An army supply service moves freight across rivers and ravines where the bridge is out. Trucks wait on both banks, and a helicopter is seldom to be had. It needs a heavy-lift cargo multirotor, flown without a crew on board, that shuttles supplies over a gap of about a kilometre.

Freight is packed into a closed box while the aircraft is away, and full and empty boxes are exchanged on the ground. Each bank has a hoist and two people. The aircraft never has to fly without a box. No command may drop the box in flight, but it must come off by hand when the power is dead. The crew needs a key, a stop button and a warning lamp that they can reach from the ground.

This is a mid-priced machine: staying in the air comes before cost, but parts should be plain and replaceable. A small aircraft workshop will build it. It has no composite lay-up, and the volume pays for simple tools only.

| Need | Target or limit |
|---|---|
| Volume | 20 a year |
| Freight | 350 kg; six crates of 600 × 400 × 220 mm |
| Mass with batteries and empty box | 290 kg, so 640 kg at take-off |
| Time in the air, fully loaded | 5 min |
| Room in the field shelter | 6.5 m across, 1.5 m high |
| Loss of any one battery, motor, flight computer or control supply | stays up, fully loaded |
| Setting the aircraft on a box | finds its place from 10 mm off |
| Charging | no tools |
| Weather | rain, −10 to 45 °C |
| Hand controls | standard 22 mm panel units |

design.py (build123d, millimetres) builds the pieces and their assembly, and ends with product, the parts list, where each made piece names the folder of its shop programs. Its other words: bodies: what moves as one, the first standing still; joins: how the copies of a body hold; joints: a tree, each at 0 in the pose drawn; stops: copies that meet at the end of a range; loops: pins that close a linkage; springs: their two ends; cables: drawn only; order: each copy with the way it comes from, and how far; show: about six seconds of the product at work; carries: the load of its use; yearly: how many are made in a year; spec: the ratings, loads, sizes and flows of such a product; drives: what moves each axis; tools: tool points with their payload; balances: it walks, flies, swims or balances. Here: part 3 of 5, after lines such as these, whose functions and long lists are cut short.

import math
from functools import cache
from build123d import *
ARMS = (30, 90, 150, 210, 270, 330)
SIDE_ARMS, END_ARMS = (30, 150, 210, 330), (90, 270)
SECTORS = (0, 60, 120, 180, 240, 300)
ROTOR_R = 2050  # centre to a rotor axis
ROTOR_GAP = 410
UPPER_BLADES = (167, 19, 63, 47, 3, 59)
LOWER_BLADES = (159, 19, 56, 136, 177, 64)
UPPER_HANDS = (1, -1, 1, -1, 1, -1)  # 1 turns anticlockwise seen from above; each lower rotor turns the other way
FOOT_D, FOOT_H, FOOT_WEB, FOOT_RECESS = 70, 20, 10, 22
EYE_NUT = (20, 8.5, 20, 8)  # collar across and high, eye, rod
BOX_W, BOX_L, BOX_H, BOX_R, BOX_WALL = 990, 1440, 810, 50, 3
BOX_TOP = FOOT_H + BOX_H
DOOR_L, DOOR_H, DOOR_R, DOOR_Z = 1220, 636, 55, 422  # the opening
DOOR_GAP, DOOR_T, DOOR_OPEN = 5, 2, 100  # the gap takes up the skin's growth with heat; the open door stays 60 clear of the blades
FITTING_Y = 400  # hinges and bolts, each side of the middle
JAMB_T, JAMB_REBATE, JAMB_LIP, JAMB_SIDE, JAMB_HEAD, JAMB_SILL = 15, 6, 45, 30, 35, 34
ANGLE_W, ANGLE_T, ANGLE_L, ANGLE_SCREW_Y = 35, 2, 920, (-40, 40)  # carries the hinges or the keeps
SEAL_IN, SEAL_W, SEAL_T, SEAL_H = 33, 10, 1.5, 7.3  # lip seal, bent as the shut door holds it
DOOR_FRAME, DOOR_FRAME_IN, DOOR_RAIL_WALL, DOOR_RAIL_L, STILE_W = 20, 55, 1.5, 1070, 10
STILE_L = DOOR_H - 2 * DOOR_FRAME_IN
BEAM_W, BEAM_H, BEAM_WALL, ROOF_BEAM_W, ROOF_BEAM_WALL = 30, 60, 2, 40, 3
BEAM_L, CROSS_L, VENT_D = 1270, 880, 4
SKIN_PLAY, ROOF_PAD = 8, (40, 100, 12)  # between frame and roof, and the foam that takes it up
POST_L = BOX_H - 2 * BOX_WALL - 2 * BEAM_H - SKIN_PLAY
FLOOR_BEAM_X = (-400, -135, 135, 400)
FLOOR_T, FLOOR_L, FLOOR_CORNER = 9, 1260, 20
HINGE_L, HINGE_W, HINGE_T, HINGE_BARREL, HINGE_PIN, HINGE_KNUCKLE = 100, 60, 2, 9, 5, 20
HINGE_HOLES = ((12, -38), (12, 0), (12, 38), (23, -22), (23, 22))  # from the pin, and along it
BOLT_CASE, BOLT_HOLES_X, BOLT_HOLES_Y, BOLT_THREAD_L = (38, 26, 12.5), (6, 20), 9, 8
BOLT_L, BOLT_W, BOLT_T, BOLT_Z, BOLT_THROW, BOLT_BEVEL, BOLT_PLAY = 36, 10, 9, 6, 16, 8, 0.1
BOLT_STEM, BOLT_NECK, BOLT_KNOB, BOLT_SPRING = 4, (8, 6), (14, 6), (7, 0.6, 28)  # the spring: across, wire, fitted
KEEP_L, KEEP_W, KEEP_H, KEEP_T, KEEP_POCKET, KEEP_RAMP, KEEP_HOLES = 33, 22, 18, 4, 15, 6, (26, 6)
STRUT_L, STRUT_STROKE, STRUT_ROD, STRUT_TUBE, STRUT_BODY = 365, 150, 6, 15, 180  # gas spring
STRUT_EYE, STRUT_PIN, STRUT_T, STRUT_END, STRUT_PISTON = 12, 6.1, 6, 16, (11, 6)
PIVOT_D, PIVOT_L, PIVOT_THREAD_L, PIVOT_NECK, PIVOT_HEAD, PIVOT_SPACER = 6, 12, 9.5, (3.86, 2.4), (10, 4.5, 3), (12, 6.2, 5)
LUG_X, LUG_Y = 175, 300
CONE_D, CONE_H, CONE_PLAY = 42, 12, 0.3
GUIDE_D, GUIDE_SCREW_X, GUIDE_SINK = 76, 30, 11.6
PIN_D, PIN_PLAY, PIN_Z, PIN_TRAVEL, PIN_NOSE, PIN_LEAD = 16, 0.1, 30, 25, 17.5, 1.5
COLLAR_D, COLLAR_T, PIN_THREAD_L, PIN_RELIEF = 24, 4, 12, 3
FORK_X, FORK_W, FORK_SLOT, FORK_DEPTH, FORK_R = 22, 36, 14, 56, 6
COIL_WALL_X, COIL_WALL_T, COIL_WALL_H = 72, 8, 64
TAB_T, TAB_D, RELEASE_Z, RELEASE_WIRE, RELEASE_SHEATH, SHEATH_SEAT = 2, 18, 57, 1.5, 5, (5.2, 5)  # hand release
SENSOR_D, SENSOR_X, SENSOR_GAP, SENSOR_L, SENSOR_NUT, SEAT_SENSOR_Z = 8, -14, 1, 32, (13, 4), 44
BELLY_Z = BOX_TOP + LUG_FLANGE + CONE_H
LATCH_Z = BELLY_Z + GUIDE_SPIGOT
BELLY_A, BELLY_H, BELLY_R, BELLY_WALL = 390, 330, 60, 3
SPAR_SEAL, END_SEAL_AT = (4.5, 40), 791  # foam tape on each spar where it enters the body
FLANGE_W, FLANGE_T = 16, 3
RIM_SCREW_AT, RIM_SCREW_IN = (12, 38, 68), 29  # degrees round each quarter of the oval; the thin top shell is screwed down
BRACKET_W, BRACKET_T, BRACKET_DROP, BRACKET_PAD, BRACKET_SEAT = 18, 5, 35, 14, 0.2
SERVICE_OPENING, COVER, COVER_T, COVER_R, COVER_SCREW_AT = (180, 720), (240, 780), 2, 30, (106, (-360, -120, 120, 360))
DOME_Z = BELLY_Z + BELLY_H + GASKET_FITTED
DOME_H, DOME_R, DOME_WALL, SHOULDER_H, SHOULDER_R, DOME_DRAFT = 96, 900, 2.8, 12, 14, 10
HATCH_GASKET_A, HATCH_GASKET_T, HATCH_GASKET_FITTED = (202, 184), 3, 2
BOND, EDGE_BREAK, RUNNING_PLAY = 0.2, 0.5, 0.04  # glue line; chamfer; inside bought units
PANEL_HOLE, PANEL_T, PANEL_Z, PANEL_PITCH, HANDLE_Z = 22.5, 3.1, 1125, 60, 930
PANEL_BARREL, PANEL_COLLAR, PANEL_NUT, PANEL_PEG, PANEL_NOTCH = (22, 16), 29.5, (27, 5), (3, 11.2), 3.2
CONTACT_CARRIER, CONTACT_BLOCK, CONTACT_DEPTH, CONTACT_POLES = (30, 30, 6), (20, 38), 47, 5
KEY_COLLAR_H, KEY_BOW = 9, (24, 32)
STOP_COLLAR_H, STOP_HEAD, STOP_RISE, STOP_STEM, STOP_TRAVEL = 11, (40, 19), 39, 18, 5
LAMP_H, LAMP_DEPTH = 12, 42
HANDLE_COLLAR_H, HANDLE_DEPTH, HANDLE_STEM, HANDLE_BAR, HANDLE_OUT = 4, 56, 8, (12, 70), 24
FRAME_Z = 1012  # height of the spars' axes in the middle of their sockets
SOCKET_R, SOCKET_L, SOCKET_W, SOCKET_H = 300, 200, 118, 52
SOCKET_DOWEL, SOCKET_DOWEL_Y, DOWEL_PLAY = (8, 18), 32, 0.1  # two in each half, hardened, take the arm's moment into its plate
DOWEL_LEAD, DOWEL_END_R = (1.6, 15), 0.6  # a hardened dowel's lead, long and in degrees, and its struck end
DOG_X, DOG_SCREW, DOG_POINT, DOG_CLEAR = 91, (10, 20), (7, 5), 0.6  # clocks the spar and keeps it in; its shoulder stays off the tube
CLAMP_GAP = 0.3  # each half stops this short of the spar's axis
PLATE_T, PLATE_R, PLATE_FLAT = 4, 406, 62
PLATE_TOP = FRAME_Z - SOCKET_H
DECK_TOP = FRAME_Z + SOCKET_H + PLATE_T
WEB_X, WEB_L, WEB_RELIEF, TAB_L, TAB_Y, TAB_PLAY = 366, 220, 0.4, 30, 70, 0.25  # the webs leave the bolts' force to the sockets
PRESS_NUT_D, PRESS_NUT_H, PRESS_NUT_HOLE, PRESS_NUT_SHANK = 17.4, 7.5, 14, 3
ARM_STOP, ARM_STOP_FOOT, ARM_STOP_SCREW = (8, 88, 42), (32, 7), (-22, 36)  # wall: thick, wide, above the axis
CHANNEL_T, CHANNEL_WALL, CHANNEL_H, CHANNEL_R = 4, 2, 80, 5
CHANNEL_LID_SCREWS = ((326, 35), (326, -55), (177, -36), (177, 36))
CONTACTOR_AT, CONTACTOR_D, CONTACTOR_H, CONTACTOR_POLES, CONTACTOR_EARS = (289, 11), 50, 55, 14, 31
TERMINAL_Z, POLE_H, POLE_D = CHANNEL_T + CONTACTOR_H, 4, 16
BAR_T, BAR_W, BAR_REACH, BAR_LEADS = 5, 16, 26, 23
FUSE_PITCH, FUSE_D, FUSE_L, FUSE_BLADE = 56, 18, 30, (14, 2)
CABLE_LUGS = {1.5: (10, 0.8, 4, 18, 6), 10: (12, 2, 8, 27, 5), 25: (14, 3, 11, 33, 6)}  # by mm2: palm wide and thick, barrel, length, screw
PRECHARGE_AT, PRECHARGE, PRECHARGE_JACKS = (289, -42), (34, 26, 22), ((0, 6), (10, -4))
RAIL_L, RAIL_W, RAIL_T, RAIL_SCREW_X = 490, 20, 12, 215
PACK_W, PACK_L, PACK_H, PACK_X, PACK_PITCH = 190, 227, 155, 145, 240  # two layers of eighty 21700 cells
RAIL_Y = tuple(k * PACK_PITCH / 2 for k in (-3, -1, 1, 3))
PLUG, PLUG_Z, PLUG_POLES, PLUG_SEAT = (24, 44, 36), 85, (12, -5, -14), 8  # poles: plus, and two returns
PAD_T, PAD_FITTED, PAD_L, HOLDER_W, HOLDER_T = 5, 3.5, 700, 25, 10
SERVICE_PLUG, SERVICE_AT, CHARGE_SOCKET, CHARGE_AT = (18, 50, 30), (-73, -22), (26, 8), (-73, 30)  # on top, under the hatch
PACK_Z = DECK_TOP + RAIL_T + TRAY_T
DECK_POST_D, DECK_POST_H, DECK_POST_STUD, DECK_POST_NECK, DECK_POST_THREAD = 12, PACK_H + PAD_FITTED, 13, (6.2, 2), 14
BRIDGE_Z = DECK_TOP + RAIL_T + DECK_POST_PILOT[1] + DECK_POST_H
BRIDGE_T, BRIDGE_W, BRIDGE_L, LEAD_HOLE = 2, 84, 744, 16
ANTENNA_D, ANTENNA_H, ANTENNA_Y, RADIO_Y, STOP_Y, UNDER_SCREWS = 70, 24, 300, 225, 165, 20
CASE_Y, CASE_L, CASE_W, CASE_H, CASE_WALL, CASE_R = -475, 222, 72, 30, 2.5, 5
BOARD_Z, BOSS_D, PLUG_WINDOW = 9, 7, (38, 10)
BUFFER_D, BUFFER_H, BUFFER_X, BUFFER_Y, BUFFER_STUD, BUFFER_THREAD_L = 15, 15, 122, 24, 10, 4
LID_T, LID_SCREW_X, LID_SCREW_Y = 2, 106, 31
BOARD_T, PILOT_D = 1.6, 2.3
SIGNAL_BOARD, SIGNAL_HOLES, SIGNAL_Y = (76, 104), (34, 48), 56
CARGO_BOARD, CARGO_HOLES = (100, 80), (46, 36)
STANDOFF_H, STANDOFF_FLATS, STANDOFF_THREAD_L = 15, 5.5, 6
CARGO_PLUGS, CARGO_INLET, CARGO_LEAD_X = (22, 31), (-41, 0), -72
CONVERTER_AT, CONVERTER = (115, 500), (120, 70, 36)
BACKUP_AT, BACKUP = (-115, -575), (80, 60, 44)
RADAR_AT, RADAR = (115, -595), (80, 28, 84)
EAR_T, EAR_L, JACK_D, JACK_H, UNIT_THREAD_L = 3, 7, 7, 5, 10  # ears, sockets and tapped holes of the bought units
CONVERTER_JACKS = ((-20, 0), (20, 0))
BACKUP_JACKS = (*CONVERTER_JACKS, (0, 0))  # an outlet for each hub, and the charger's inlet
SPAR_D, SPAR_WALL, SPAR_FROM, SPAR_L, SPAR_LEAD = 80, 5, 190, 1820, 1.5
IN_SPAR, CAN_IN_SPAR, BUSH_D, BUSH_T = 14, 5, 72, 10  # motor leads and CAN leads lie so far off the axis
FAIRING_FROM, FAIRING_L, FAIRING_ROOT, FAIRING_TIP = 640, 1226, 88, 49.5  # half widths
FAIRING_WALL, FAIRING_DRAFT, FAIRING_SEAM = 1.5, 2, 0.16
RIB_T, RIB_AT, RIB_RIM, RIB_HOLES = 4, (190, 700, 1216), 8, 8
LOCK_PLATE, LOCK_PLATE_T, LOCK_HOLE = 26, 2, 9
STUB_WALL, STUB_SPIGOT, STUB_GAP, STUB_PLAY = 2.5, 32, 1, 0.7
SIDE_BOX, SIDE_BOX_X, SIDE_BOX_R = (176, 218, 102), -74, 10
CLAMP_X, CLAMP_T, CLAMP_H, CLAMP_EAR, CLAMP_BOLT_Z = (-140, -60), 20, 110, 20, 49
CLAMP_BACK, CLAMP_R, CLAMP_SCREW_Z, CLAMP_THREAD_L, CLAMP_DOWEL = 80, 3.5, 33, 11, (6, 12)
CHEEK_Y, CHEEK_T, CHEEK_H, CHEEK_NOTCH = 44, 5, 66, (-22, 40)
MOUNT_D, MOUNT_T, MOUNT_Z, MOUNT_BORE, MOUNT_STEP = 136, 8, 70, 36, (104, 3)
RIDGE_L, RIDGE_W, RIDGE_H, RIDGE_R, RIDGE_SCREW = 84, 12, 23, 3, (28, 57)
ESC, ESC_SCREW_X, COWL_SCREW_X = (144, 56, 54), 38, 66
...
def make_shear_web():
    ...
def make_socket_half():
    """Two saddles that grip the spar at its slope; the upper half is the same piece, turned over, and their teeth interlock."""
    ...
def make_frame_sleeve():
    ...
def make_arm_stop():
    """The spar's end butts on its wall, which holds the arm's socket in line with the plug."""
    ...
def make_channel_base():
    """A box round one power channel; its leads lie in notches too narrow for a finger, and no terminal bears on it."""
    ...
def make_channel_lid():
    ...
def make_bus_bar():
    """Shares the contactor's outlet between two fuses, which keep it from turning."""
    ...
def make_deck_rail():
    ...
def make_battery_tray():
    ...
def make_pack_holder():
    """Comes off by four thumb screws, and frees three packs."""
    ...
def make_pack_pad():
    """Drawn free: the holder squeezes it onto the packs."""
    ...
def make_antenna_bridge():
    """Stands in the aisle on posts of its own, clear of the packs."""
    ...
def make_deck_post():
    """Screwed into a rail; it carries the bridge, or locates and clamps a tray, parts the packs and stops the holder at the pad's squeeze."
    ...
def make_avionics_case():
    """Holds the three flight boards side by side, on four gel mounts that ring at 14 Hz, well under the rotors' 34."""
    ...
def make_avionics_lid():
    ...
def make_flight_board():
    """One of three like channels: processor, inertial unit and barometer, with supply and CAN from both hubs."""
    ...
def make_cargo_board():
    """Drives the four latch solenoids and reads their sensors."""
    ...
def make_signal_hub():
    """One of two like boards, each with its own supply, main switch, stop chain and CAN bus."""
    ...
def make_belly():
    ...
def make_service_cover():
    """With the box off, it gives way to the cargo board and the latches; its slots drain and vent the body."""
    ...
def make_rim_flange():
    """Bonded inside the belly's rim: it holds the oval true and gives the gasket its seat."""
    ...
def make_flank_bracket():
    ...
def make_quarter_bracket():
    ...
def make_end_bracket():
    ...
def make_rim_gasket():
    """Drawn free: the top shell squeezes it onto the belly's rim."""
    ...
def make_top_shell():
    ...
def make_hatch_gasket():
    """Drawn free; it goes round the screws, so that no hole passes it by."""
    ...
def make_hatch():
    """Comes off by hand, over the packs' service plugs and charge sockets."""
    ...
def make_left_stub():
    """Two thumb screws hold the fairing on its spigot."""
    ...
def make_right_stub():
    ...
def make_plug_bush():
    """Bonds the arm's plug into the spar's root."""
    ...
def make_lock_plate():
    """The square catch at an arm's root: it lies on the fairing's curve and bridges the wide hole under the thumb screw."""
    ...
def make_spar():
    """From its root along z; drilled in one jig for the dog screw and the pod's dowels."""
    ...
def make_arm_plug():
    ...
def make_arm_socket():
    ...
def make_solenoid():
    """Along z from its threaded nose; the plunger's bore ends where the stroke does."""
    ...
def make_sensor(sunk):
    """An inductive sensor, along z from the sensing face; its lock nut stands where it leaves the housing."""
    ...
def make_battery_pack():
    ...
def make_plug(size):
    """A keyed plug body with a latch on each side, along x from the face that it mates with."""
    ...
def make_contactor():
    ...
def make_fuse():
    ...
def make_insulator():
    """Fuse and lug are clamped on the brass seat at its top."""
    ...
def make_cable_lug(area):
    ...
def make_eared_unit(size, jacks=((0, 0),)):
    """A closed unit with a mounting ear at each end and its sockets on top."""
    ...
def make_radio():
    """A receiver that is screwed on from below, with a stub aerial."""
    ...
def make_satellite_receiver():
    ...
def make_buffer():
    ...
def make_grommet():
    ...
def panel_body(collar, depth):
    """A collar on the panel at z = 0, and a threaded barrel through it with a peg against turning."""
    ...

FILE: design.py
@cache
def make_panel_nut():
    with BuildPart() as nut:
        with BuildSketch(Plane.XY.offset(-PANEL_T)):
            RegularPolygon(PANEL_NUT[0] / 2, 6, major_radius=False)
            Circle(PANEL_BARREL[0] / 2, mode=Mode.SUBTRACT)
        extrude(amount=-PANEL_NUT[1])
    return nut.part


@cache
def make_contact_block():
    """Two contacts side by side, on a carrier that clips to the barrel's end."""
    with BuildPart() as block:
        with Locations((0, 0, -PANEL_BARREL[1])):
            Box(*CONTACT_CARRIER, align=DOWN)
            Box(*CONTACT_BLOCK, CONTACT_DEPTH - PANEL_BARREL[1], align=DOWN)
    return block.part


@cache
def make_key_switch_head():
    """Collar, barrel and lock, with the key in it."""
    with BuildPart() as head:
        add(panel_body(KEY_COLLAR_H, PANEL_BARREL[1]))
        with BuildSketch(Plane.YZ), Locations((0, KEY_COLLAR_H - 1)):
            RectangleRounded(*KEY_BOW, EAR_L, align=(Align.CENTER, Align.MIN))
        extrude(amount=1, both=True)
    return head.part


@cache
def make_stop_body():
    with BuildPart() as body:
        add(panel_body(STOP_COLLAR_H, PANEL_BARREL[1]))
        with Locations((0, 0, STOP_COLLAR_H)):
            Hole(STOP_STEM / 2 + RUNNING_PLAY, 2 * STOP_TRAVEL)
    return body.part


@cache
def make_stop_head():
    with BuildPart() as head:
        with Locations((0, 0, STOP_RISE)):
            Cylinder(STOP_HEAD[0] / 2, STOP_HEAD[1], align=DOWN)
            fillet(head.edges().group_by(Axis.Z)[-1], STOP_HEAD[1] / 2)
            Cylinder(STOP_STEM / 2, STOP_RISE - STOP_COLLAR_H + STOP_TRAVEL, align=DOWN)
    return head.part


@cache
def make_lamp():
    with BuildPart() as lamp:
        add(panel_body(LAMP_H / 4, LAMP_DEPTH))
        Cylinder(PANEL_COLLAR / 2 - 2, LAMP_H, align=UP)
        fillet(lamp.edges().group_by(Axis.Z)[-1], LAMP_H / 3)
    return lamp.part


@cache
def make_release_bush():
    """The four sheaths start at its far end."""
    with BuildPart() as bush:
        add(panel_body(HANDLE_COLLAR_H, HANDLE_DEPTH))
        with Locations((0, 0, HANDLE_COLLAR_H)):
            Hole(HANDLE_STEM / 2 + RUNNING_PLAY, HANDLE_DEPTH)
    return bush.part


@cache
def make_release_handle():
    """Pulled, it draws all four pins; a quarter turn holds it out."""
    with BuildPart() as handle:
        with Locations((0, 0, HANDLE_OUT)):
            Cylinder(HANDLE_BAR[0] / 2, HANDLE_BAR[1], rotation=(90, 0, 0))
            fillet(handle.edges().filter_by(GeomType.CIRCLE), HANDLE_BAR[0] / 4)
            Cylinder(HANDLE_STEM / 2, HANDLE_OUT - HANDLE_COLLAR_H + HANDLE_DEPTH, align=DOWN)
    return handle.part


# Bought parts: door fittings


def hinge_leaf(side, *knuckles):
    """One leaf of a hinge; its knuckles go by their count from the middle."""
    inner, length = HINGE_BARREL / 2 + CLAMP_GAP, HINGE_KNUCKLE - BOND
    with BuildPart() as leaf:
        with BuildSketch():
            with Locations((side * (HINGE_W / 2 + inner) / 2, 0)):
                RectangleRounded(HINGE_W / 2 - inner, HINGE_L, EAR_T)
            with Locations(*((side * inner, k * HINGE_KNUCKLE) for k in knuckles)):
                Rectangle(2 * inner, length)
            with Locations(*((side * x, y) for x, y in HINGE_HOLES)):
                Circle(CLEAR[4] / 2, mode=Mode.SUBTRACT)
        extrude(amount=HINGE_T)
        with Locations(*(Pos(0, k * HINGE_KNUCKLE, HINGE_BARREL / 2) * TO_Y for k in knuckles)):
            Cylinder(HINGE_BARREL / 2, length)
    return leaf.part


@cache
def make_fixed_leaf():
    with BuildPart() as leaf:
        add(hinge_leaf(-1, -2, 0, 2))
        with Locations(Pos(0, 0, HINGE_BARREL / 2) * TO_Y):
            Cylinder(HINGE_PIN / 2, HINGE_L)
    return leaf.part


@cache
def make_moving_leaf():
    with BuildPart() as leaf:
        add(hinge_leaf(1, -1, 1))
        with Locations(Pos(0, 0, HINGE_BARREL / 2) * TO_Y):
            Hole((HINGE_PIN + RUNNING_PLAY) / 2)
    return leaf.part


@cache
def make_door_seal():
    """A foot that sticks to the door at z = 0, and a thin lip that leans toward the weather."""
    with BuildPart() as seal:
        extrude(door_outline(SEAL_IN), amount=SEAL_T)
        for inset, mode in ((SEAL_W - SEAL_T, Mode.ADD), (SEAL_W, Mode.SUBTRACT)):
            with BuildPart(mode=Mode.PRIVATE) as flare:
                extrude(door_outline(SEAL_IN + inset), amount=SEAL_H, taper=-40)
            add(flare.part, mode=mode)
    return seal.part


@cache
def make_bolt_plate():
    """The slam bolt's case; its front end, x = 0, is level with the door's edge."""
    with BuildPart() as case:
        Box(*BOLT_CASE, align=(Align.MAX, Align.CENTER, Align.MIN))
        fillet(case.edges().filter_by(Axis.X).group_by(Axis.Z)[-1], EAR_T)
        with Locations((0, 0, BOLT_Z)):
            Box(2 * BOLT_L, BOLT_W + 2 * BOLT_PLAY, BOLT_T + 2 * BOLT_PLAY, mode=Mode.SUBTRACT)
            Cylinder(BOLT_STEM / 2 + BOLT_PLAY, 2 * BOLT_CASE[0], rotation=(0, 90, 0), mode=Mode.SUBTRACT)
        with Locations(*BOLT_THREADS):
            Cylinder(4 / 2, BOLT_THREAD_L, align=UP, mode=Mode.SUBTRACT)
    return case.part


@cache
def make_door_bolt():
    """Drawn shot. Its bevel rides over the keep's ramp as the door is pushed shut, and the knob draws it."""
    seat = BOLT_SPRING[2] - BOLT_L
    with BuildPart() as bolt:
        with Locations((BOLT_THROW, 0, BOLT_Z)):
            Box(BOLT_L, BOLT_W, BOLT_T, align=(Align.MAX, Align.CENTER, Align.CENTER))
        chamfer(bolt.edges().filter_by(Axis.Y).group_by(Axis.X)[-1].sort_by(Axis.Z)[0], BOLT_BEVEL)
        with Locations(Pos(seat, 0, BOLT_Z) * TO_X):
            Cylinder(BOLT_SPRING[0] / 2 + BOLT_PLAY, BOLT_L, align=DOWN, mode=Mode.SUBTRACT)
            Cylinder(BOLT_STEM / 2, BOLT_CASE[0] + seat, align=DOWN)
        with Locations(Pos(-BOLT_CASE[0], 0, BOLT_Z) * TO_X):
            Cylinder(BOLT_NECK[0] / 2, BOLT_NECK[1], align=DOWN)
        with Locations(Pos(-BOLT_CASE[0] - BOLT_NECK[1], 0, BOLT_KNOB[0] / 2 + 1) * TO_X):
            Cylinder(BOLT_KNOB[0] / 2, BOLT_KNOB[1], align=DOWN)
        fillet(bolt.faces().sort_by(Axis.X)[0].edges(), BOLT_KNOB[1] / 2)
    return bolt.part


@cache
def make_bolt_spring():
    return sleeve(*BOLT_SPRING)


@cache
def make_bolt_keep():
    """A ramped hook from the sill's edge, x = 0; it is open at the sides, and deeper than the bolt goes."""
    lip, back = BOLT_Z + BOLT_T / 2 + 2 * BOLT_PLAY, KEEP_POCKET + KEEP_RAMP
    with BuildPart() as keep:
        with BuildSketch(Plane.XZ):
            Polygon(
                (0, lip), (KEEP_POCKET, lip), (KEEP_POCKET, 0), (KEEP_L, 0), (KEEP_L, KEEP_T), (back, KEEP_T), (back, KEEP_H - KEEP_RAMP),
                (KEEP_POCKET, KEEP_H), (KEEP_RAMP, KEEP_H), (0, KEEP_H - KEEP_RAMP), align=None,
            )
        extrude(amount=KEEP_W / 2, both=True)
        with Locations(*((KEEP_HOLES[0], s * KEEP_HOLES[1]) for s in BOTH)):
            Hole(CLEAR[4] / 2)
    return keep.part


def strut_eye():
    """A gas spring's flat eye round z, its neck along x."""
    with BuildPart() as eye:
        Cylinder(STRUT_EYE / 2, STRUT_T)
        Box(STRUT_END, 0.8 * STRUT_EYE, STRUT_T, align=(Align.MIN, Align.CENTER, Align.CENTER))
        Hole(STRUT_PIN / 2)
    return eye.part


@cache
def make_strut_tube():
    with BuildPart() as tube:
        with Locations(Pos(STRUT_END, 0) * Rot(0, 90, 0)):
            Cylinder(STRUT_TUBE / 2, STRUT_BODY, align=UP)
        fillet(tube.edges().filter_by(GeomType.CIRCLE), STRUT_TUBE / 10)
        with Locations(Pos(STRUT_END + STRUT_PISTON[1], 0) * Rot(0, 90, 0)):
            Cylinder(STRUT_PISTON[0] / 2 + BOLT_PLAY, STRUT_STROKE + STRUT_PISTON[1], align=UP, mode=Mode.SUBTRACT)
            Cylinder(STRUT_ROD / 2 + BOLT_PLAY, STRUT_BODY, align=UP, mode=Mode.SUBTRACT)
        add(strut_eye())
    return tube.part


@cache
def make_strut_rod():
    """Drawn at full length, where its piston meets the tube's guide."""
    start = STRUT_END + STRUT_PISTON[1] + STRUT_STROKE
    with BuildPart() as rod:
        with Locations(Pos(start, 0) * Rot(0, 90, 0)):
            Cylinder(STRUT_PISTON[0] / 2, STRUT_PISTON[1], align=UP)
            Cylinder(STRUT_ROD / 2 - RUNNING_PLAY, STRUT_L - STRUT_END - start, align=UP)
        add(Pos(STRUT_L, 0) * Rot(0, 0, 180) * strut_eye())
    return rod.part


@cache
def make_pivot_screw():
    """ISO 7379; the shoulder seats on z = 0."""
    across, high, key = PIVOT_HEAD
    with BuildPart() as screw:
        Cylinder(PIVOT_D / 2, PIVOT_L, align=UP)
        Cylinder(PIVOT_NECK[0] / 2, PIVOT_NECK[1], align=DOWN)
        with Locations((0, 0, -PIVOT_THREAD_L)):
            Cylinder(5 / 2, PIVOT_THREAD_L - PIVOT_NECK[1], align=UP)
        with Locations((0, 0, PIVOT_L)):
            Cylinder(across / 2, high, align=UP)
        with BuildSketch(Plane.XY.offset(PIVOT_L + high)):
            RegularPolygon(key / 2, 6, major_radius=False)
        extrude(amount=-0.55 * high, mode=Mode.SUBTRACT)
    return screw.part


@cache
def make_pivot_spacer():
    across, bore, length = PIVOT_SPACER
    return sleeve(across, (across - bore) / 2, length)


@cache
def make_foot():
    with BuildPart() as foot:
        Cone(FOOT_D / 2 - EAR_T, FOOT_D / 2, FOOT_H, align=UP)
        Cylinder(FOOT_RECESS / 2, FOOT_H - FOOT_WEB, align=UP, mode=Mode.SUBTRACT)
        Hole(CLEAR[8] / 2)
    return foot.part


@cache
def make_eye_nut():
    """DIN 582 M8."""
    collar, high, eye, rod = EYE_NUT
    with BuildPart() as nut:
        Cylinder(collar / 2, high, align=UP)
        with Locations((0, 0, eye / 2 + rod + 1)):
            Torus((eye + rod) / 2, rod / 2, rotation=(0, 90, 0))
        Cylinder(8 / 2, eye, align=UP, mode=Mode.SUBTRACT)
    return nut.part


# Bought parts: fasteners


@cache
def make_screw(standard, d, length):
    across, high, key = HEADS[standard][d]
    top = 0 if standard == "ISO10642" else high
    with BuildPart() as screw:
        Cylinder(d / 2, length, align=DOWN)
        if standard == "ISO10642":
            Cone(d / 2, across / 2, high, align=DOWN)
        else:
            Cylinder(across / 2, high, align=UP)
            fillet(screw.edges().group_by(Axis.Z)[-1], high * (0.8 if standard == "ISO7380" else 0.1))
        with BuildSketch(Plane.XY.offset(top)):
            RegularPolygon(key / 2, 6, major_radius=False)
        extrude(amount=-0.55 * high, mode=Mode.SUBTRACT)
    return screw.part


@cache
def make_terminal_screw(d, length):
    """With a captive conical spring washer, which lies on z = 0."""
    across, thick = SPRING_WASHERS[d]
    with BuildPart() as screw:
        Cylinder(across / 2, thick, align=UP)
        with Locations((0, 0, thick)):
            add(make_screw("ISO7380", d, length))
    return screw.part


@cache
def make_dog_screw():
    """ISO 4028, from its shoulder at z = 0."""
    (d, length), (point_d, point_l) = DOG_SCREW, DOG_POINT
    with BuildPart() as screw:
        Cylinder(d / 2, length - point_l, align=UP)
        Cylinder(point_d / 2, point_l, align=DOWN)
        chamfer(screw.edges().group_by(Axis.Z)[0], EDGE_BREAK)
        with BuildSketch(Plane.XY.offset(length - point_l)):
            RegularPolygon(d / 4, 6, major_radius=False)
        extrude(amount=-0.6 * d, mode=Mode.SUBTRACT)
    return screw.part


@cache
def make_dowel(d, length):
    with BuildPart() as dowel:
        Cylinder(d / 2, length, align=UP)
        chamfer(dowel.edges().filter_by(GeomType.CIRCLE), d / 10)
    return dowel.part


@cache
def make_hardened_dowel():
    """ISO 8734, from its struck end at z = 0 to its lead."""
    (d, length), (lead, angle) = SOCKET_DOWEL, DOWEL_LEAD
    with BuildPart() as dowel:
        Cylinder(d / 2, length - lead, align=UP)
        fillet(dowel.edges().group_by(Axis.Z)[0], DOWEL_END_R)
        with Locations((0, 0, length)):
            Cone(d / 2, d / 2 - lead * math.tan(math.radians(angle)), lead, align=DOWN)
    return dowel.part

@cache
def make_tapping_screw():
    d, length, across, high = TAPPING_SCREW
    with BuildPart() as screw:
        Cylinder(across / 2, high, align=UP)
        fillet(screw.edges().group_by(Axis.Z)[-1], high / 2)
        Cylinder(d / 2, length, align=DOWN)
        chamfer(screw.edges().group_by(Axis.Z)[0], d / 3)
        with Locations((0, 0, high)), PolarLocations(0, 2, angular_range=180):
            Box(d, d / 4, high, mode=Mode.SUBTRACT)
    return screw.part


@cache
def make_thumb_screw(length):
    across, high = THUMB_HEAD
    with BuildPart() as screw:
        Cylinder(across / 2, high, align=UP)
        with PolarLocations(across / 2, 24):
            Cylinder(EDGE_BREAK, high, align=UP, mode=Mode.SUBTRACT)
        Cylinder(5 / 2, length, align=DOWN)
    return screw.part


@cache
def make_clinch_nut():
    with BuildPart() as nut:
        Cylinder(CLINCH_NUT[0] / 2, CLINCH_NUT[1], align=UP)
        Cylinder(CLINCH_SHANK[0] / 2, CLINCH_SHANK[1], align=DOWN)
        Hole(4 / 2)
    return nut.part


@cache
def make_press_nut():
    with BuildPart() as nut:
        Cylinder(PRESS_NUT_D / 2, PRESS_NUT_H, align=UP)
        Cylinder(PRESS_NUT_HOLE / 2, PRESS_NUT_SHANK, align=DOWN)
        Hole(10 / 2)
    return nut.part


@cache
def make_insert():
    with BuildPart() as insert:
        Cylinder(INSERT_D / 2, INSERT_L, align=DOWN)
        Hole(5 / 2)
    return insert.part


@cache
def make_rivet_nut(length):
    with BuildPart() as nut:
        Cylinder(RIVET_NUT_HEAD[0] / 2, RIVET_NUT_HEAD[1], align=UP)
        Cylinder(RIVET_NUT_D / 2, length, align=DOWN)
        chamfer(nut.edges().group_by(Axis.Z)[0], 0.4)
        Hole(5 / 2)
        with Locations((0, 0, RIVET_NUT_THREAD - length)):
            Cylinder(RIVET_NUT_NECK / 2, length, align=UP, mode=Mode.SUBTRACT)
    return nut.part


@cache
def make_standoff():
    with BuildPart() as standoff:
        with BuildSketch():
            RegularPolygon(STANDOFF_FLATS / 2, 6, major_radius=False)
        extrude(amount=STANDOFF_H)
        Cylinder(3 / 2, STANDOFF_THREAD_L, align=DOWN)
        with Locations((0, 0, STANDOFF_H)):
            Hole(3 / 2, STANDOFF_THREAD_L)
    return standoff.part


@cache
def make_lock_nut(d):
    flats, high, over_all = LOCK_NUTS[d]
    with BuildPart() as nut:
        with BuildSketch():
            RegularPolygon(flats / 2, 6, major_radius=False)
        extrude(amount=high)
        Cylinder(flats / 2 - BOND, over_all, align=UP)
        Hole(d / 2)
    return nut.part


# Where the copies stand


def level(points, z, turn=Pos()):
    return [Pos(x, y, z) * turn for x, y in points]


def each(frames, *places):
    return [frame * place for frame in frames for place in places]


SIDES = (Pos(), FLIP)

LOW_Z, HIGH_Z, CROSS_Y = FOOT_H + BOX_WALL, BOX_TOP - BOX_WALL - SKIN_PLAY - BEAM_H, (BEAM_L + BEAM_W) / 2
FLOOR_TOP = LOW_Z + BEAM_H + FLOOR_T
HINGES = [DOOR_PLANE * Pos(HINGE_X, s * FITTING_Y) * Rot(0, 0, 180) for s in BOTH]
BOLTS = [DOOR_PLANE * Pos(BOLT_X, s * FITTING_Y) * Rot(0, 0, 180) for s in BOTH]
DOOR_EYES, BOX_EYES = ([DOOR_PLANE * Pos(x, s * STRUT_Y, z) for s in BOTH] for x, z in (DOOR_PIVOT, BOX_PIVOT))
STRUTS = [Plane(a.position, x_dir=b.position - a.position, z_dir=(0, 1, 0)).location for a, b in zip(DOOR_EYES, BOX_EYES)]
DOOR_PIVOTS = [eye * Rot(-90 * s, 0, 0) * Pos(0, 0, -EYE_OFFSET) for eye, s in zip(DOOR_EYES, BOTH)]
BOX_PIVOTS = [eye * Rot(90 * s, 0, 0) * Pos(0, 0, -EYE_OFFSET) for eye, s in zip(BOX_EYES, BOTH)]
JAMB_BACK = -BOX_WALL - JAMB_T

BOX_AT = {
    "Box front": [Pos(0, 0, FOOT_H)],
    "Box rear": [Pos(0, 0, FOOT_H)],
    "Cross member": [Pos(0, s * CROSS_Y, z) * Rot(0, 0, 90) for z in (LOW_Z, HIGH_Z) for s in BOTH],
    "Floor beam": [Pos(x, 0, LOW_Z) for x in FLOOR_BEAM_X],
    "Roof beam": [Pos(s * LUG_X, 0, HIGH_Z) for s in BOTH],
    "Box post": [Pos(x - BEAM_H / 2, y, LOW_Z + BEAM_H + POST_L / 2) * Plane.YZ.location for x, y in four(FLOOR_BEAM_X[-1], CROSS_Y)],
    "Strut stud": BOX_PIVOTS,
    "Floor": [Pos(0, 0, LOW_Z + BEAM_H)],
    "Foot sleeve": level(FEET, FOOT_H),
    "Roof pad": level(LUGS, HIGH_Z + BEAM_H + (SKIN_PLAY - ROOF_PAD[2]) / 2),
    "Lug sleeve": level(LUG_SCREWS, HIGH_Z + ROOF_BEAM_WALL),
    "Foot": level(FEET, 0),
    "Foot bolt": level(FEET, FOOT_H - FOOT_WEB, FLIP),
    "Eye nut": level(FEET, FLOOR_TOP),
    "Box lug": level(LUGS, BOX_TOP),
    "Lug bolt": level(LUG_SCREWS, HIGH_Z, FLIP),
    "Jamb": [DOOR_PLANE * Pos(0, 0, -BOX_WALL)],
    "Jamb angle": [DOOR_PLANE * Rot(0, 0, turn) * Pos(DOOR_H / 2, 0, JAMB_BACK) * FLIP for turn in (0, 180)],
    "Angle nut": each([DOOR_PLANE], *level(FITTING_SCREWS, JAMB_BACK - ANGLE_T, FLIP)),
    "Angle screw": each([DOOR_PLANE], *level(ANGLE_SCREWS, JAMB_BACK - ANGLE_T, FLIP)),
    "Fixed leaf": HINGES,
    "Jamb screw": each([DOOR_PLANE], *level(FIXED_LEAF_HOLES, HINGE_T)),
    "Bolt keep": each(BOLTS, Pos(DOOR_GAP, 0)),
    "Keep screw": each([DOOR_PLANE], *level(KEEP_SCREWS, KEEP_T)),
    "Box pivot": BOX_PIVOTS,
    "Box spacer": BOX_PIVOTS,
}
DOOR_AT = {
    "Door": [DOOR_PLANE * Pos(0, 0, -DOOR_T)],
    "Door rail": [DOOR_PLANE * Pos(s * (STILE_L - DOOR_FRAME) / 2, 0, -DOOR_T) * FLIP for s in BOTH],
    "Door stile": [DOOR_PLANE * Pos(0, s * (STILE_Y - STILE_W / 2), -DOOR_T) * FLIP for s in BOTH],
    "Door seal": [DOOR_PLANE * Pos(0, 0, -DOOR_T) * FLIP],
    "Moving leaf": HINGES,
    "Door screw": each([DOOR_PLANE], *level(MOVING_LEAF_HOLES, HINGE_T)),
    "Door nut": each([DOOR_PLANE], *level(MOVING_LEAF_HOLES, -DOOR_T, FLIP)),
    "Bolt plate": BOLTS,
    "Bolt spring": each(BOLTS, Pos(-BOLT_L, 0, BOLT_Z) * TO_X),
    "Bolt screw": each([DOOR_PLANE], *level(BOLT_SCREWS, -DOOR_T, FLIP)),
    "Door pivot": DOOR_PIVOTS,
    "Door spacer": DOOR_PIVOTS,
}

LATCHES = [Pos(x, y, LATCH_Z) * Rot(0, 0, 180 if x > 0 else 0) for x, y in LUGS]  # solenoids inboard
TAB_X, PLATE_Z = FORK_X + COLLAR_T, PLATE_TOP - PLATE_T
CARGO = Pos(0, 0, PLATE_Z - STANDOFF_H) * FLIP
SOCKETS = [Rot(0, 0, a) * Pos(SOCKET_R, 0, FRAME_Z) for a in ARMS]
UPPER_SOCKETS = each(SOCKETS, Rot(0, 180, 0))
CHANNELS = [Rot(0, 0, a) * Pos(0, 0, PLATE_TOP) for a in SECTORS]
FUSE_Z = TERMINAL_Z + BAR_T
FUSE_INLETS = [(OUT_POLE[0] + x, OUT_POLE[1] + y) for x, y in BAR_THREADS]
PACK_LUG = Pos(*IN_POLE, TERMINAL_Z) * Rot(0, 0, 180)
PRECHARGE_LUGS = (Pos(*OUT_POLE, FUSE_Z) * Rot(0, 0, -90), Pos(*IN_POLE, TERMINAL_Z + CABLE_LUGS[25][1]) * Rot(0, 0, -20))
MOTOR_LUGS = level(INSULATORS, FUSE_Z + FUSE_BLADE[1], Rot(0, 0, 180))
PACKS = [  # one for each sector, its plug toward the aisle
    Pos(i * PACK_X, j * PACK_PITCH, PACK_Z) * Rot(0, 0, 90 - 90 * i) for i, j in ((1, 0), (1, 1), (-1, 1), (-1, 0), (-1, -1), (1, -1))
]
COVER_Z, HATCH_Z = BELLY_Z - RIVET_NUT_HEAD[1] - COVER_T, DOME_Z + DOME_H + HATCH_GASKET_FITTED
BRIDGE_TOP = BRIDGE_Z + BRIDGE_T
HUBS = [Pos(0, s * SIGNAL_Y, BRIDGE_Z - STANDOFF_H) * Rot(0, 0, 90 + 90 * s) * FLIP for s in BOTH]  # they hang with their plugs down
CASE = Pos(0, CASE_Y, DECK_TOP + BUFFER_H)
KEY, STOP, LAMP, HANDLE = each([Pos(0, 0, BELLY_Z)], *PANEL_SEATS)
BRACKETS = [frame for angle in RIM_SCREW_AT for frame in rim_frames(angle)]
ARM_FRAMES = [arm_frame(a) for a in ARMS]
ROOTS = each(ARM_FRAMES, Pos(SPAR_FROM, 0, 0) * TO_X)
SIDE_SEAL_AT = FAIRING_FROM + STUB_SPIGOT - STUB_WALL
FAIRINGS, SIDE_FAIRINGS, END_FAIRINGS = ([arm_frame(a) * Pos(FAIRING_FROM, 0, 0) for a in arms] for arms in (ARMS, SIDE_ARMS, END_ARMS))
LOCKS = each(SIDE_FAIRINGS, *(side * lock_plane() for side in SIDES))
PODS = [Rot(0, 0, a) * Pos(ROTOR_R, 0, POD_Z) for a in ARMS]
CLAMPS = each(PODS, *(TILT * side * Pos(x, 0, 0) * TO_X for side in SIDES for x in CLAMP_X))
CHEEK_OUT = CHEEK_Y + CHEEK_T
CONTROLLERS = each(PODS, *(TILT * side * Pos(SIDE_BOX_X, CHEEK_OUT, 0) * TO_Y for side in SIDES))
MOUNTS = each(PODS, *(side * Pos(0, 0, MOUNT_Z) for side in SIDES))  # upper, then lower, arm by arm
MOTORS = each(MOUNTS, Pos(0, 0, MOUNT_T))
SPINS = [  # arm, 1 for upper and -1 for lower, the blades' bearing from the arm, hand
    (k, s, blades[k] - a, s * UPPER_HANDS[k]) for k, a in enumerate(ARMS) for s, blades in zip(BOTH, (UPPER_BLADES, LOWER_BLADES))
]
ROTORS = [motor * Rot(0, 0, s * turn) for motor, (k, s, turn, hand) in zip(MOTORS, SPINS)]
PROPELLERS = {h: [PODS[k] * Pos(0, 0, s * ROTOR_GAP / 2) * Rot(0, 0, turn) for k, s, turn, hand in SPINS if hand == h] for h in BOTH}

AIRFRAME_AT = {
    "Lower plate": [Pos(0, 0, PLATE_Z)],
    "Press nut": level(SOCKET_BOLTS, PLATE_Z, FLIP),
    "Grommet": [Pos(CARGO_LEAD_X, 0, PLATE_Z + PLATE_T / 2)],
    "Lower socket half": SOCKETS,
    "Upper socket half": UPPER_SOCKETS,
    "Lower dowel": each(SOCKETS, *level(SOCKET_DOWELS, -SOCKET_H - PLATE_T)),
    "Upper dowel": each(UPPER_SOCKETS, *level(SOCKET_DOWELS, -SOCKET_H - PLATE_T)),
    "Dog screw": level(DOG_SCREWS, FRAME_Z - DOG_X * SLOPE + SPAR_D / 2 + DOG_CLEAR),
    "Arm stop": [Rot(0, 0, a) * Pos(ROOT_X, 0, PLATE_TOP) for a in ARMS],
    "Arm stop screw": level(ARM_STOP_SCREWS, PLATE_TOP + ARM_STOP_FOOT[1]),
    "Arm socket": ROOTS,
    "Arm socket screw": each(ROOTS, *level(ARM_SOCKET_HOLES, -ARM_STOP[0] - EAR_T, FLIP)),
    "Shear web": [Rot(0, 0, a) * Pos(WEB_X, 0, FRAME_Z) * Plane.YZ.location for a in SECTORS],
    "Frame sleeve": level(FORK_BOLTS, PLATE_TOP),
    "Deck plate": [Pos(0, 0, DECK_TOP - PLATE_T)],
    "Socket bolt": level(SOCKET_BOLTS, DECK_TOP),
    "Fork bolt": level(FORK_BOLTS, DECK_TOP),
    "Latch housing": LATCHES,
    "Latch spring": each(LATCHES, Pos(TAB_X + TAB_T, 0, PIN_Z) * TO_X),
    "Solenoid": each(LATCHES, Pos(COIL_WALL_X, 0, PIN_Z) * TO_X),
    "Lock sensor": each(LATCHES, Pos(SENSOR_X, PIN_D / 2 + SENSOR_GAP, PIN_Z) * TO_Y),
    "Seat sensor": each(LATCHES, Pos(-FORK_SLOT / 2, 0, SEAT_SENSOR_Z) * TO_X.inverse()),
    "Guide ring": level(LUGS, BELLY_Z - CONE_H),
    "Guide screw": level(GUIDE_SCREWS, BELLY_Z - CONE_H + (GUIDE_SINK - HEADS["ISO10642"][5][0]) / 2, FLIP),
    "Channel base": CHANNELS,
    "Insulator": each(CHANNELS, *level(INSULATORS, CHANNEL_T)),
    "Contactor": each(CHANNELS, Pos(*CONTACTOR_AT, CHANNEL_T)),
    "Precharge module": each(CHANNELS, Pos(*PRECHARGE_AT, CHANNEL_T)),
    "Channel screw": level(CHANNEL_SCREWS, PLATE_TOP + CHANNEL_T + EAR_T),
    "Bus bar": each(CHANNELS, Pos(*OUT_POLE, TERMINAL_Z)),
    "Fuse": each(CHANNELS, *level(INSULATORS, FUSE_Z, Pos(FUSE_PITCH / 2, 0))),
    "Pack lug": each(CHANNELS, PACK_LUG),
    "Motor lug": each(CHANNELS, *MOTOR_LUGS),
    "Precharge lug": each(CHANNELS, *PRECHARGE_LUGS),
    "Fuse screw": each(CHANNELS, *level(FUSE_INLETS, FUSE_Z + FUSE_BLADE[1]), *each(MOTOR_LUGS, Pos(0, 0, CABLE_LUGS[10][1]))),
    "Pole screw": each(CHANNELS, *each(PRECHARGE_LUGS, Pos(0, 0, CABLE_LUGS[1.5][1]))),
    "Channel lid": each(CHANNELS, Pos(0, 0, CHANNEL_H)),
    "Channel lid screw": each(CHANNELS, *level(CHANNEL_LID_SCREWS, CHANNEL_H + LID_T)),
    "Standoff": level(four(*CARGO_HOLES), PLATE_Z, FLIP),
    "Cargo board": [CARGO],
    "Cargo board screw": each([CARGO], *level(four(*CARGO_HOLES), BOARD_T)),
    "Deck rail": [Pos(0, y, DECK_TOP) for y in RAIL_Y],
    "Rail screw": level(RAIL_SCREWS, DECK_TOP - PLATE_T, FLIP),
    "Battery tray": [Pos(s * PACK_X, 0, DECK_TOP + RAIL_T) for s in BOTH],
    "Deck post": level(HOLDER_POSTS, PACK_Z) + level(BRIDGE_POSTS, BRIDGE_Z - DECK_POST_H),
    "Battery pack": PACKS,
    "Pack plug": each(PACKS, PACK_SOCKETS[0]),
    "Service plug": each(PACKS, PACK_SOCKETS[1]),
    "Pack holder": [Pos(s * PACK_X, 0, PACK_Z + DECK_POST_H) for s in BOTH],
    "Pack pad": [Pos(s * PACK_X, 0, PACK_Z + DECK_POST_H - PAD_T) for s in BOTH],
    "Holder screw": level(HOLDER_POSTS, PACK_Z + DECK_POST_H + HOLDER_T),
    "Antenna bridge": [Pos(0, 0, BRIDGE_Z)],
    "Post screw": level(BRIDGE_POSTS, BRIDGE_TOP),
    "Satellite receiver": [Pos(0, s * ANTENNA_Y, BRIDGE_TOP) for s in BOTH],
    "Data radio": [Pos(0, s * RADIO_Y, BRIDGE_TOP) for s in BOTH],
    "Stop receiver": [Pos(0, s * STOP_Y, BRIDGE_TOP) for s in BOTH],
    "Bridge screw": each([Pos(0, y) for y in BRIDGE_UNITS], *level(UNDER_HOLES, BRIDGE_Z, FLIP)),
    "Signal hub standoff": level(SIGNAL_STANDOFFS, BRIDGE_Z, FLIP),
    "Signal hub nut": level(SIGNAL_STANDOFFS, BRIDGE_TOP),
    "Signal hub": HUBS,
    "Signal hub screw": each(HUBS, *level(four(*SIGNAL_HOLES), BOARD_T)),
    "Key switch head": [KEY],
    "Key switch nut": [KEY],
    "Key switch contacts": [KEY],
    "Stop button body": [STOP],
    "Stop button nut": [STOP],
    "Stop button contacts": [STOP],
    "Armed lamp": [LAMP],
    "Armed lamp nut": [LAMP],
    "Release bush": [HANDLE],
    "Release nut": [HANDLE],
    "Converter": level(CONVERTERS, DECK_TOP),
    "Backup battery": [Pos(*BACKUP_AT, DECK_TOP)],
    "Radar": [Pos(*RADAR_AT, DECK_TOP)],
    "Deck unit screw": level(DECK_UNIT_SCREWS, DECK_TOP + EAR_T),
    "Buffer": level(BUFFERS, DECK_TOP),
    "Avionics case": [CASE],
    "Buffer screw": level(BUFFERS, DECK_TOP + BUFFER_H + CASE_WALL),
    "Flight board": [CASE * Pos(x, 0, BOARD_Z) for x in FLIGHT_X],
    "Flight board screw": each([CASE], *level(FLIGHT_SCREWS, BOARD_Z + BOARD_T)),
    "Avionics lid": [CASE * Pos(0, 0, CASE_H)],
    "Lid screw": each([CASE], *level(four(LID_SCREW_X, LID_SCREW_Y), CASE_H + LID_T)),
    "Belly": [Pos(0, 0, BELLY_Z)],
    "Cover nut": level(COVER_SCREWS, BELLY_Z, FLIP),
    "Service cover": [Pos(0, 0, COVER_Z)],
    "Cover screw": level(COVER_SCREWS, COVER_Z, FLIP),
    "Left stub": [arm_frame(a) for a in SIDE_ARMS[0::2]],
    "Right stub": [arm_frame(a) for a in SIDE_ARMS[1::2]],
    "Rivet nut": each(LOCKS, Pos(0, 0, -FAIRING_WALL - STUB_PLAY)),
    "Lock plate": LOCKS,
    "Thumb screw": each(LOCKS, Pos(0, 0, LOCK_PLATE_T)),
    "Flank bracket": rim_frames(RIM_SCREW_AT[0]),
    "Quarter bracket": rim_frames(RIM_SCREW_AT[1]),
    "End bracket": rim_frames(RIM_SCREW_AT[2]),
    "Rim insert": each(RIM_SCREWS, Pos(0, 0, -DOME_WALL - BRACKET_SEAT)),
    "Rim flange": [Pos(0, 0, BELLY_Z + BELLY_H - FLANGE_T)],
    "Rim gasket": [Pos(0, 0, BELLY_Z + BELLY_H)],
    "Top shell": [Pos(0, 0, DOME_Z)],
    "Rim screw": each(RIM_SCREWS, Pos(0, 0, RUNNING_PLAY / 2)),
    "Hatch nut": level(HATCH_SCREWS, DOME_Z + DOME_H),
    "Hatch gasket": [Pos(0, 0, DOME_Z + DOME_H)],
    "Hatch": [Pos(0, 0, HATCH_Z)],
    "Hatch screw": level(HATCH_SCREWS, HATCH_Z + DOME_WALL),
    "Spar": ROOTS,
    "Plug bush": ROOTS,
    "Arm plug": ROOTS,
    "Lead bush": each(ROOTS, Pos(0, 0, SPAR_L / 2), Pos(0, 0, SPAR_L - BUSH_T)),
    "Spar seal": [arm_frame(a) * Pos(END_SEAL_AT if a in END_ARMS else SIDE_SEAL_AT, 0, 0) * TO_X for a in ARMS],
    "Root rib": each(FAIRINGS, Plane.YZ.offset(RIB_AT[0]).location),
    "Middle rib": each(FAIRINGS, Plane.YZ.offset(RIB_AT[1]).location),
    "Tip rib": each(FAIRINGS, Plane.YZ.offset(RIB_AT[2]).location),
    "Fairing half": each(SIDE_FAIRINGS, *SIDES),
    "End fairing top": END_FAIRINGS,
    "End fairing bottom": each(END_FAIRINGS, FLIP),
    "Pod clamp": CLAMPS,
    "Clamp dowel": each(CLAMPS[0::2], Pos(0, CHEEK_Y - CLAMP_DOWEL[1]) * TO_Y),
    "Pod cheek": each(PODS, Plane.XZ.offset(-CHEEK_OUT).location, Plane.XZ.offset(CHEEK_Y).location),
    "Clamp bolt": each(CLAMPS, Pos(CLAMP_BOLT_Z, CLAMP_EAR) * TO_Y),
    "Cheek screw": each(CLAMPS, *(Pos(s * CLAMP_SCREW_Z, CHEEK_OUT) * TO_Y for s in BOTH)),
    "Controller": CONTROLLERS,
    "Controller screw": each(CONTROLLERS, *(Pos(s * ESC_SCREW_X, 0, -CHEEK_T) * FLIP for s in BOTH)),
    "Motor plate": MOUNTS,
    "Ridge screw": each(PODS, *(side * Pos(x, CHEEK_OUT, z) * TO_Y for side in SIDES for x, z in four(*RIDGE_SCREW))),
    "Motor base": MOTORS,
    "Motor stator": MOTORS,
    "Motor bearing": each(MOTORS, *(Pos(0, 0, z) for z in BEARING_Z)),
    "Motor screw": each(MOUNTS, *level(MOTOR_HOLES, 0, FLIP)),
    "Left cowl": each(PODS, TILT),
    "Right cowl": each(PODS, TILT),
    "Cowl screw": each(CONTROLLERS, *(Pos(s * COWL_SCREW_X, 0, SIDE_BOX[1] / 2 - CHEEK_OUT) for s in BOTH)),
}
MOVING_AT = {
    "Door bolt": BOLTS,
    "Strut tube": STRUTS,
    "Strut rod": each(STRUTS, Pos(-STRUT_TRAVEL, 0)),
    "Latch pin": each(LATCHES, Pos(FORK_X, 0, PIN_Z) * TO_X),
    "Release tab": each(LATCHES, Pos(TAB_X, 0, PIN_Z) * TO_X),
    "Plunger": each(LATCHES, Pos(TAB_X + TAB_T, 0, PIN_Z) * TO_X),
    "Release handle": [HANDLE],
    "Stop button head": [STOP],
    "Motor rotor": ROTORS,
    "Propeller CCW": PROPELLERS[1],
    "Propeller CW": PROPELLERS[-1],
    "Hub plate": each(ROTORS, Pos(0, 0, PROP_SEAT + HUB_T)),
    "Hub bolt": each(ROTORS, *level(HUB_HOLES, PROP_SEAT + HUB_T + HUB_PLATE_T)),
}
AT = BOX_AT | DOOR_AT | AIRFRAME_AT | MOVING_AT

SCREWS = {
    "Foot bolt": ("ISO4762", 8, 90),
    "Lug bolt": ("ISO4762", 8, 80),
    "Jamb screw": ("ISO7380", 4, 25),
    "Keep screw": ("ISO7380", 4, 30),
    "Door screw": ("ISO7380", 4, 10),
    "Bolt screw": ("ISO7380", 4, 8),
    "Cover screw": ("ISO7380", 5, 16),
    "Socket bolt": ("ISO4762", 10, 120),  # 25 N m, once the arm is in, with its tip lifted so that teeth and dowels bear
    "Fork bolt": ("ISO4762", 8, 130),
    "Guide screw": ("ISO10642", 5, 30),
    "Arm stop screw": ("ISO4762", 4, 12),
    "Channel screw": ("ISO4762", 4, 12),
    "Signal hub screw": ("ISO7380", 3, 6),
    "Cargo board screw": ("ISO7380", 3, 6),
    "Rail screw": ("ISO7380", 8, 14),
    "Post screw": ("ISO7380", 5, 10),
    "Bridge screw": ("ISO7380", 4, 10),
    "Deck unit screw": ("ISO7380", 4, 8),
    "Buffer screw": ("ISO7380", 4, 6),
    "Rim screw": ("ISO7380", 5, 10),
    "Clamp bolt": ("ISO4762", 6, 40),  # 6 N m
    "Cheek screw": ("ISO7380", 6, 14),
    "Controller screw": ("ISO7380", 5, 12),
    "Ridge screw": ("ISO7380", 8, 16),
    "Motor screw": ("ISO4762", 8, 20),
    "Cowl screw": ("ISO7380", 4, 10),
    "Hub bolt": ("ISO4762", 6, 30),  # 10 N m
}
TERMINAL_SCREWS = {"Fuse screw": (5, 12), "Pole screw": (6, 14)}

if __name__ == "__main__":
    assembly = Compound(children=[
        *[at * make_box_front() for at in AT["Box front"]],  # Box front
        *[at * make_box_rear() for at in AT["Box rear"]],  # Box rear
        *[at * make_cross_member() for at in AT["Cross member"]],  # Cross member
        *[at * make_floor_beam() for at in AT["Floor beam"]],  # Floor beam
        *[at * make_roof_beam() for at in AT["Roof beam"]],  # Roof beam
        *[at * make_box_post() for at in AT["Box post"]],  # Box post
        *[at * make_strut_stud() for at in AT["Strut stud"]],  # Strut stud
        *[at * make_floor() for at in AT["Floor"]],  # Floor
        *[at * make_foot_sleeve() for at in AT["Foot sleeve"]],  # Foot sleeve
        *[at * make_roof_pad() for at in AT["Roof pad"]],  # Roof pad
        *[at * make_lug_sleeve() for at in AT["Lug sleeve"]],  # Lug sleeve
        *[at * make_foot() for at in AT["Foot"]],  # Foot
        *[at * make_screw(*SCREWS["Foot bolt"]) for at in AT["Foot bolt"]],  # Foot bolt
        *[at * make_eye_nut() for at in AT["Eye nut"]],  # Eye nut
        *[at * make_box_lug() for at in AT["Box lug"]],  # Box lug
        *[at * make_screw(*SCREWS["Lug bolt"]) for at in AT["Lug bolt"]],  # Lug bolt
        *[at * make_jamb() for at in AT["Jamb"]],  # Jamb
        *[at * make_jamb_angle() for at in AT["Jamb angle"]],  # Jamb angle
        *[at * make_clinch_nut() for at in AT["Angle nut"]],  # Angle nut
        *[at * make_tapping_screw() for at in AT["Angle screw"]],  # Angle screw
        *[at * make_fixed_leaf() for at in AT["Fixed leaf"]],  # Fixed leaf
        *[at * make_screw(*SCREWS["Jamb screw"]) for at in AT["Jamb screw"]],  # Jamb screw
        *[at * make_bolt_keep() for at in AT["Bolt keep"]],  # Bolt keep
        *[at * make_screw(*SCREWS["Keep screw"]) for at in AT["Keep screw"]],  # Keep screw
        *[at * make_pivot_screw() for at in AT["Box pivot"]],  # Box pivot
        *[at * make_pivot_spacer() for at in AT["Box spacer"]],  # Box spacer
        *[at * make_door() for at in AT["Door"]],  # Door
        *[at * make_door_rail() for at in AT["Door rail"]],  # Door rail
        *[at * make_door_stile() for at in AT["Door stile"]],  # Door stile
        *[at * make_door_seal() for at in AT["Door seal"]],  # Door seal
        *[at * make_moving_leaf() for at in AT["Moving leaf"]],  # Moving leaf
        *[at * make_screw(*SCREWS["Door screw"]) for at in AT["Door screw"]],  # Door screw
        *[at * make_lock_nut(4) for at in AT["Door nut"]],  # Door nut
        *[at * make_bolt_plate() for at in AT["Bolt plate"]],  # Bolt plate
        *[at * make_bolt_spring() for at in AT["Bolt spring"]],  # Bolt spring
        *[at * make_screw(*SCREWS["Bolt screw"]) for at in AT["Bolt screw"]],  # Bolt screw
        *[at * make_pivot_screw() for at in AT["Door pivot"]],  # Door pivot
        *[at * make_pivot_spacer() for at in AT["Door spacer"]],  # Door spacer
        *[at * make_lower_plate() for at in AT["Lower plate"]],  # Lower plate
        *[at * make_press_nut() for at in AT["Press nut"]],  # Press nut
        *[at * make_grommet() for at in AT["Grommet"]],  # Grommet
        *[at * make_socket_half() for at in AT["Lower socket half"]],  # Lower socket half
        *[at * make_socket_half() for at in AT["Upper socket half"]],  # Upper socket half
        *[at * make_hardened_dowel() for at in AT["Lower dowel"]],  # Lower dowel
        *[at * make_hardened_dowel() for at in AT["Upper dowel"]],  # Upper dowel
        *[at * make_dog_screw() for at in AT["Dog screw"]],  # Dog screw
        *[at * make_arm_stop() for at in AT["Arm stop"]],  # Arm stop
        *[at * make_screw(*SCREWS["Arm stop screw"]) for at in AT["Arm stop screw"]],  # Arm stop screw
        *[at * make_arm_socket() for at in AT["Arm socket"]],  # Arm socket
        *[at * make_tapping_screw() for at in AT["Arm socket screw"]],  # Arm socket screw
        *[at * make_shear_web() for at in AT["Shear web"]],  # Shear web
        *[at * make_frame_sleeve() for at in AT["Frame sleeve"]],  # Frame sleeve
        *[at * make_deck_plate() for at in AT["Deck plate"]],  # Deck plate
        *[at * make_screw(*SCREWS["Socket bolt"]) for at in AT["Socket bolt"]],  # Socket bolt
        *[at * make_screw(*SCREWS["Fork bolt"]) for at in AT["Fork bolt"]],  # Fork bolt
        *[at * make_latch_housing() for at in AT["Latch housing"]],  # Latch housing

        *[at * make_latch_spring() for at in AT["Latch spring"]],  # Latch spring
        *[at * make_solenoid() for at in AT["Solenoid"]],  # Solenoid
        *[at * make_sensor((FORK_W - PIN_D) / 2 - SENSOR_GAP) for at in AT["Lock sensor"]],  # Lock sensor
        *[at * make_sensor(FORK_X - FORK_SLOT / 2) for at in AT["Seat sensor"]],  # Seat sensor
        *[at * make_guide_ring() for at in AT["Guide ring"]],  # Guide ring
        *[at * make_screw(*SCREWS["Guide screw"]) for at in AT["Guide screw"]],  # Guide screw
        *[at * make_channel_base() for at in AT["Channel base"]],  # Channel base
        *[at * make_insulator() for at in AT["Insulator"]],  # Insulator
        *[at * make_contactor() for at in AT["Contactor"]],  # Contactor
        *[at * make_eared_unit(PRECHARGE, PRECHARGE_JACKS) for at in AT["Precharge module"]],  # Precharge module
        *[at * make_screw(*SCREWS["Channel screw"]) for at in AT["Channel screw"]],  # Channel screw
        *[at * make_bus_bar() for at in AT["Bus bar"]],  # Bus bar
        *[at * make_fuse() for at in AT["Fuse"]],  # Fuse
        *[at * make_cable_lug(25) for at in AT["Pack lug"]],  # Pack lug
        *[at * make_cable_lug(10) for at in AT["Motor lug"]],  # Motor lug
        *[at * make_cable_lug(1.5) for at in AT["Precharge lug"]],  # Precharge lug
        *[at * make_terminal_screw(*TERMINAL_SCREWS["Fuse screw"]) for at in AT["Fuse screw"]],  # Fuse screw
        *[at * make_terminal_screw(*TERMINAL_SCREWS["Pole screw"]) for at in AT["Pole screw"]],  # Pole screw
        *[at * make_channel_lid() for at in AT["Channel lid"]],  # Channel lid
        *[at * make_tapping_screw() for at in AT["Channel lid screw"]],  # Channel lid screw
        *[at * make_standoff() for at in AT["Standoff"]],  # Standoff
        *[at * make_cargo_board() for at in AT["Cargo board"]],  # Cargo board
        *[at * make_screw(*SCREWS["Cargo board screw"]) for at in AT["Cargo board screw"]],  # Cargo board screw
        *[at * make_deck_rail() for at in AT["Deck rail"]],  # Deck rail
        *[at * make_screw(*SCREWS["Rail screw"]) for at in AT["Rail screw"]],  # Rail screw
        *[at * make_battery_tray() for at in AT["Battery tray"]],  # Battery tray
        *[at * make_deck_post() for at in AT["Deck post"]],  # Deck post
        *[at * make_battery_pack() for at in AT["Battery pack"]],  # Battery pack
        *[at * make_plug(PLUG) for at in AT["Pack plug"]],  # Pack plug
        *[at * make_plug(SERVICE_PLUG) for at in AT["Service plug"]],  # Service plug
        *[at * make_pack_holder() for at in AT["Pack holder"]],  # Pack holder
        *[at * make_pack_pad() for at in AT["Pack pad"]],  # Pack pad
        *[at * make_thumb_screw(LONG_THUMB) for at in AT["Holder screw"]],  # Holder screw
        *[at * make_antenna_bridge() for at in AT["Antenna bridge"]],  # Antenna bridge
        *[at * make_screw(*SCREWS["Post screw"]) for at in AT["Post screw"]],  # Post screw
        *[at * make_satellite_receiver() for at in AT["Satellite receiver"]],  # Satellite receiver
        *[at * make_radio() for at in AT["Data radio"]],  # Data radio
        *[at * make_radio() for at in AT["Stop receiver"]],  # Stop receiver
        *[at * make_screw(*SCREWS["Bridge screw"]) for at in AT["Bridge screw"]],  # Bridge screw
        *[at * make_standoff() for at in AT["Signal hub standoff"]],  # Signal hub standoff
        *[at * make_lock_nut(3) for at in AT["Signal hub nut"]],  # Signal hub nut
        *[at * make_signal_hub() for at in AT["Signal hub"]],  # Signal hub
        *[at * make_screw(*SCREWS["Signal hub screw"]) for at in AT["Signal hub screw"]],  # Signal hub screw
        *[at * make_key_switch_head() for at in AT["Key switch head"]],  # Key switch head
        *[at * make_panel_nut() for at in AT["Key switch nut"]],  # Key switch nut
        *[at * make_contact_block() for at in AT["Key switch contacts"]],  # Key switch contacts
        *[at * make_stop_body() for at in AT["Stop button body"]],  # Stop button body
        *[at * make_panel_nut() for at in AT["Stop button nut"]],  # Stop button nut
        *[at * make_contact_block() for at in AT["Stop button contacts"]],  # Stop button contacts
        *[at * make_lamp() for at in AT["Armed lamp"]],  # Armed lamp
        *[at * make_panel_nut() for at in AT["Armed lamp nut"]],  # Armed lamp nut
        *[at * make_release_bush() for at in AT["Release bush"]],  # Release bush
        *[at * make_panel_nut() for at in AT["Release nut"]],  # Release nut
        *[at * make_eared_unit(CONVERTER, CONVERTER_JACKS) for at in AT["Converter"]],  # Converter
        *[at * make_eared_unit(BACKUP, BACKUP_JACKS) for at in AT["Backup battery"]],  # Backup battery
        *[at * make_eared_unit(RADAR) for at in AT["Radar"]],  # Radar
        *[at * make_screw(*SCREWS["Deck unit screw"]) for at in AT["Deck unit screw"]],  # Deck unit screw
        *[at * make_buffer() for at in AT["Buffer"]],  # Buffer
        *[at * make_avionics_case() for at in AT["Avionics case"]],  # Avionics case
        *[at * make_screw(*SCREWS["Buffer screw"]) for at in AT["Buffer screw"]],  # Buffer screw
        *[at * make_flight_board() for at in AT["Flight board"]],  # Flight board
        *[at * make_tapping_screw() for at in AT["Flight board screw"]],  # Flight board screw
        *[at * make_avionics_lid() for at in AT["Avionics lid"]],  # Avionics lid
        *[at * make_tapping_screw() for at in AT["Lid screw"]],  # Lid screw
        *[at * make_belly() for at in AT["Belly"]],  # Belly
        *[at * make_rivet_nut(LONG_RIVET_NUT) for at in AT["Cover nut"]],  # Cover nut
        *[at * make_service_cover() for at in AT["Service cover"]],  # Service cover
        *[at * make_screw(*SCREWS["Cover screw"]) for at in AT["Cover screw"]],  # Cover screw
        *[at * make_left_stub() for at in AT["Left stub"]],  # Left stub
        *[at * make_right_stub() for at in AT["Right stub"]],  # Right stub
        *[at * make_rivet_nut(SHORT_RIVET_NUT) for at in AT["Rivet nut"]],  # Rivet nut
        *[at * make_lock_plate() for at in AT["Lock plate"]],  # Lock plate
        *[at * make_thumb_screw(SHORT_THUMB) for at in AT["Thumb screw"]],  # Thumb screw
        *[at * make_flank_bracket() for at in AT["Flank bracket"]],  # Flank bracket
        *[at * make_quarter_bracket() for at in AT["Quarter bracket"]],  # Quarter bracket
        *[at * make_end_bracket() for at in AT["End bracket"]],  # End bracket
        *[at * make_insert() for at in AT["Rim insert"]],  # Rim insert
        *[at * make_rim_flange() for at in AT["Rim flange"]],  # Rim flange
        *[at * make_rim_gasket() for at in AT["Rim gasket"]],  # Rim gasket
        *[at * make_top_shell() for at in AT["Top shell"]],  # Top shell
        *[at * make_screw(*SCREWS["Rim screw"]) for at in AT["Rim screw"]],  # Rim screw
        *[at * make_rivet_nut(SHORT_RIVET_NUT) for at in AT["Hatch nut"]],  # Hatch nut
        *[at * make_hatch_gasket() for at in AT["Hatch gasket"]],  # Hatch gasket
        *[at * make_hatch() for at in AT["Hatch"]],  # Hatch
        *[at * make_thumb_screw(SHORT_THUMB) for at in AT["Hatch screw"]],  # Hatch screw
        *[at * make_spar() for at in AT["Spar"]],  # Spar
        *[at * make_plug_bush() for at in AT["Plug bush"]],  # Plug bush
        *[at * make_arm_plug() for at in AT["Arm plug"]],  # Arm plug
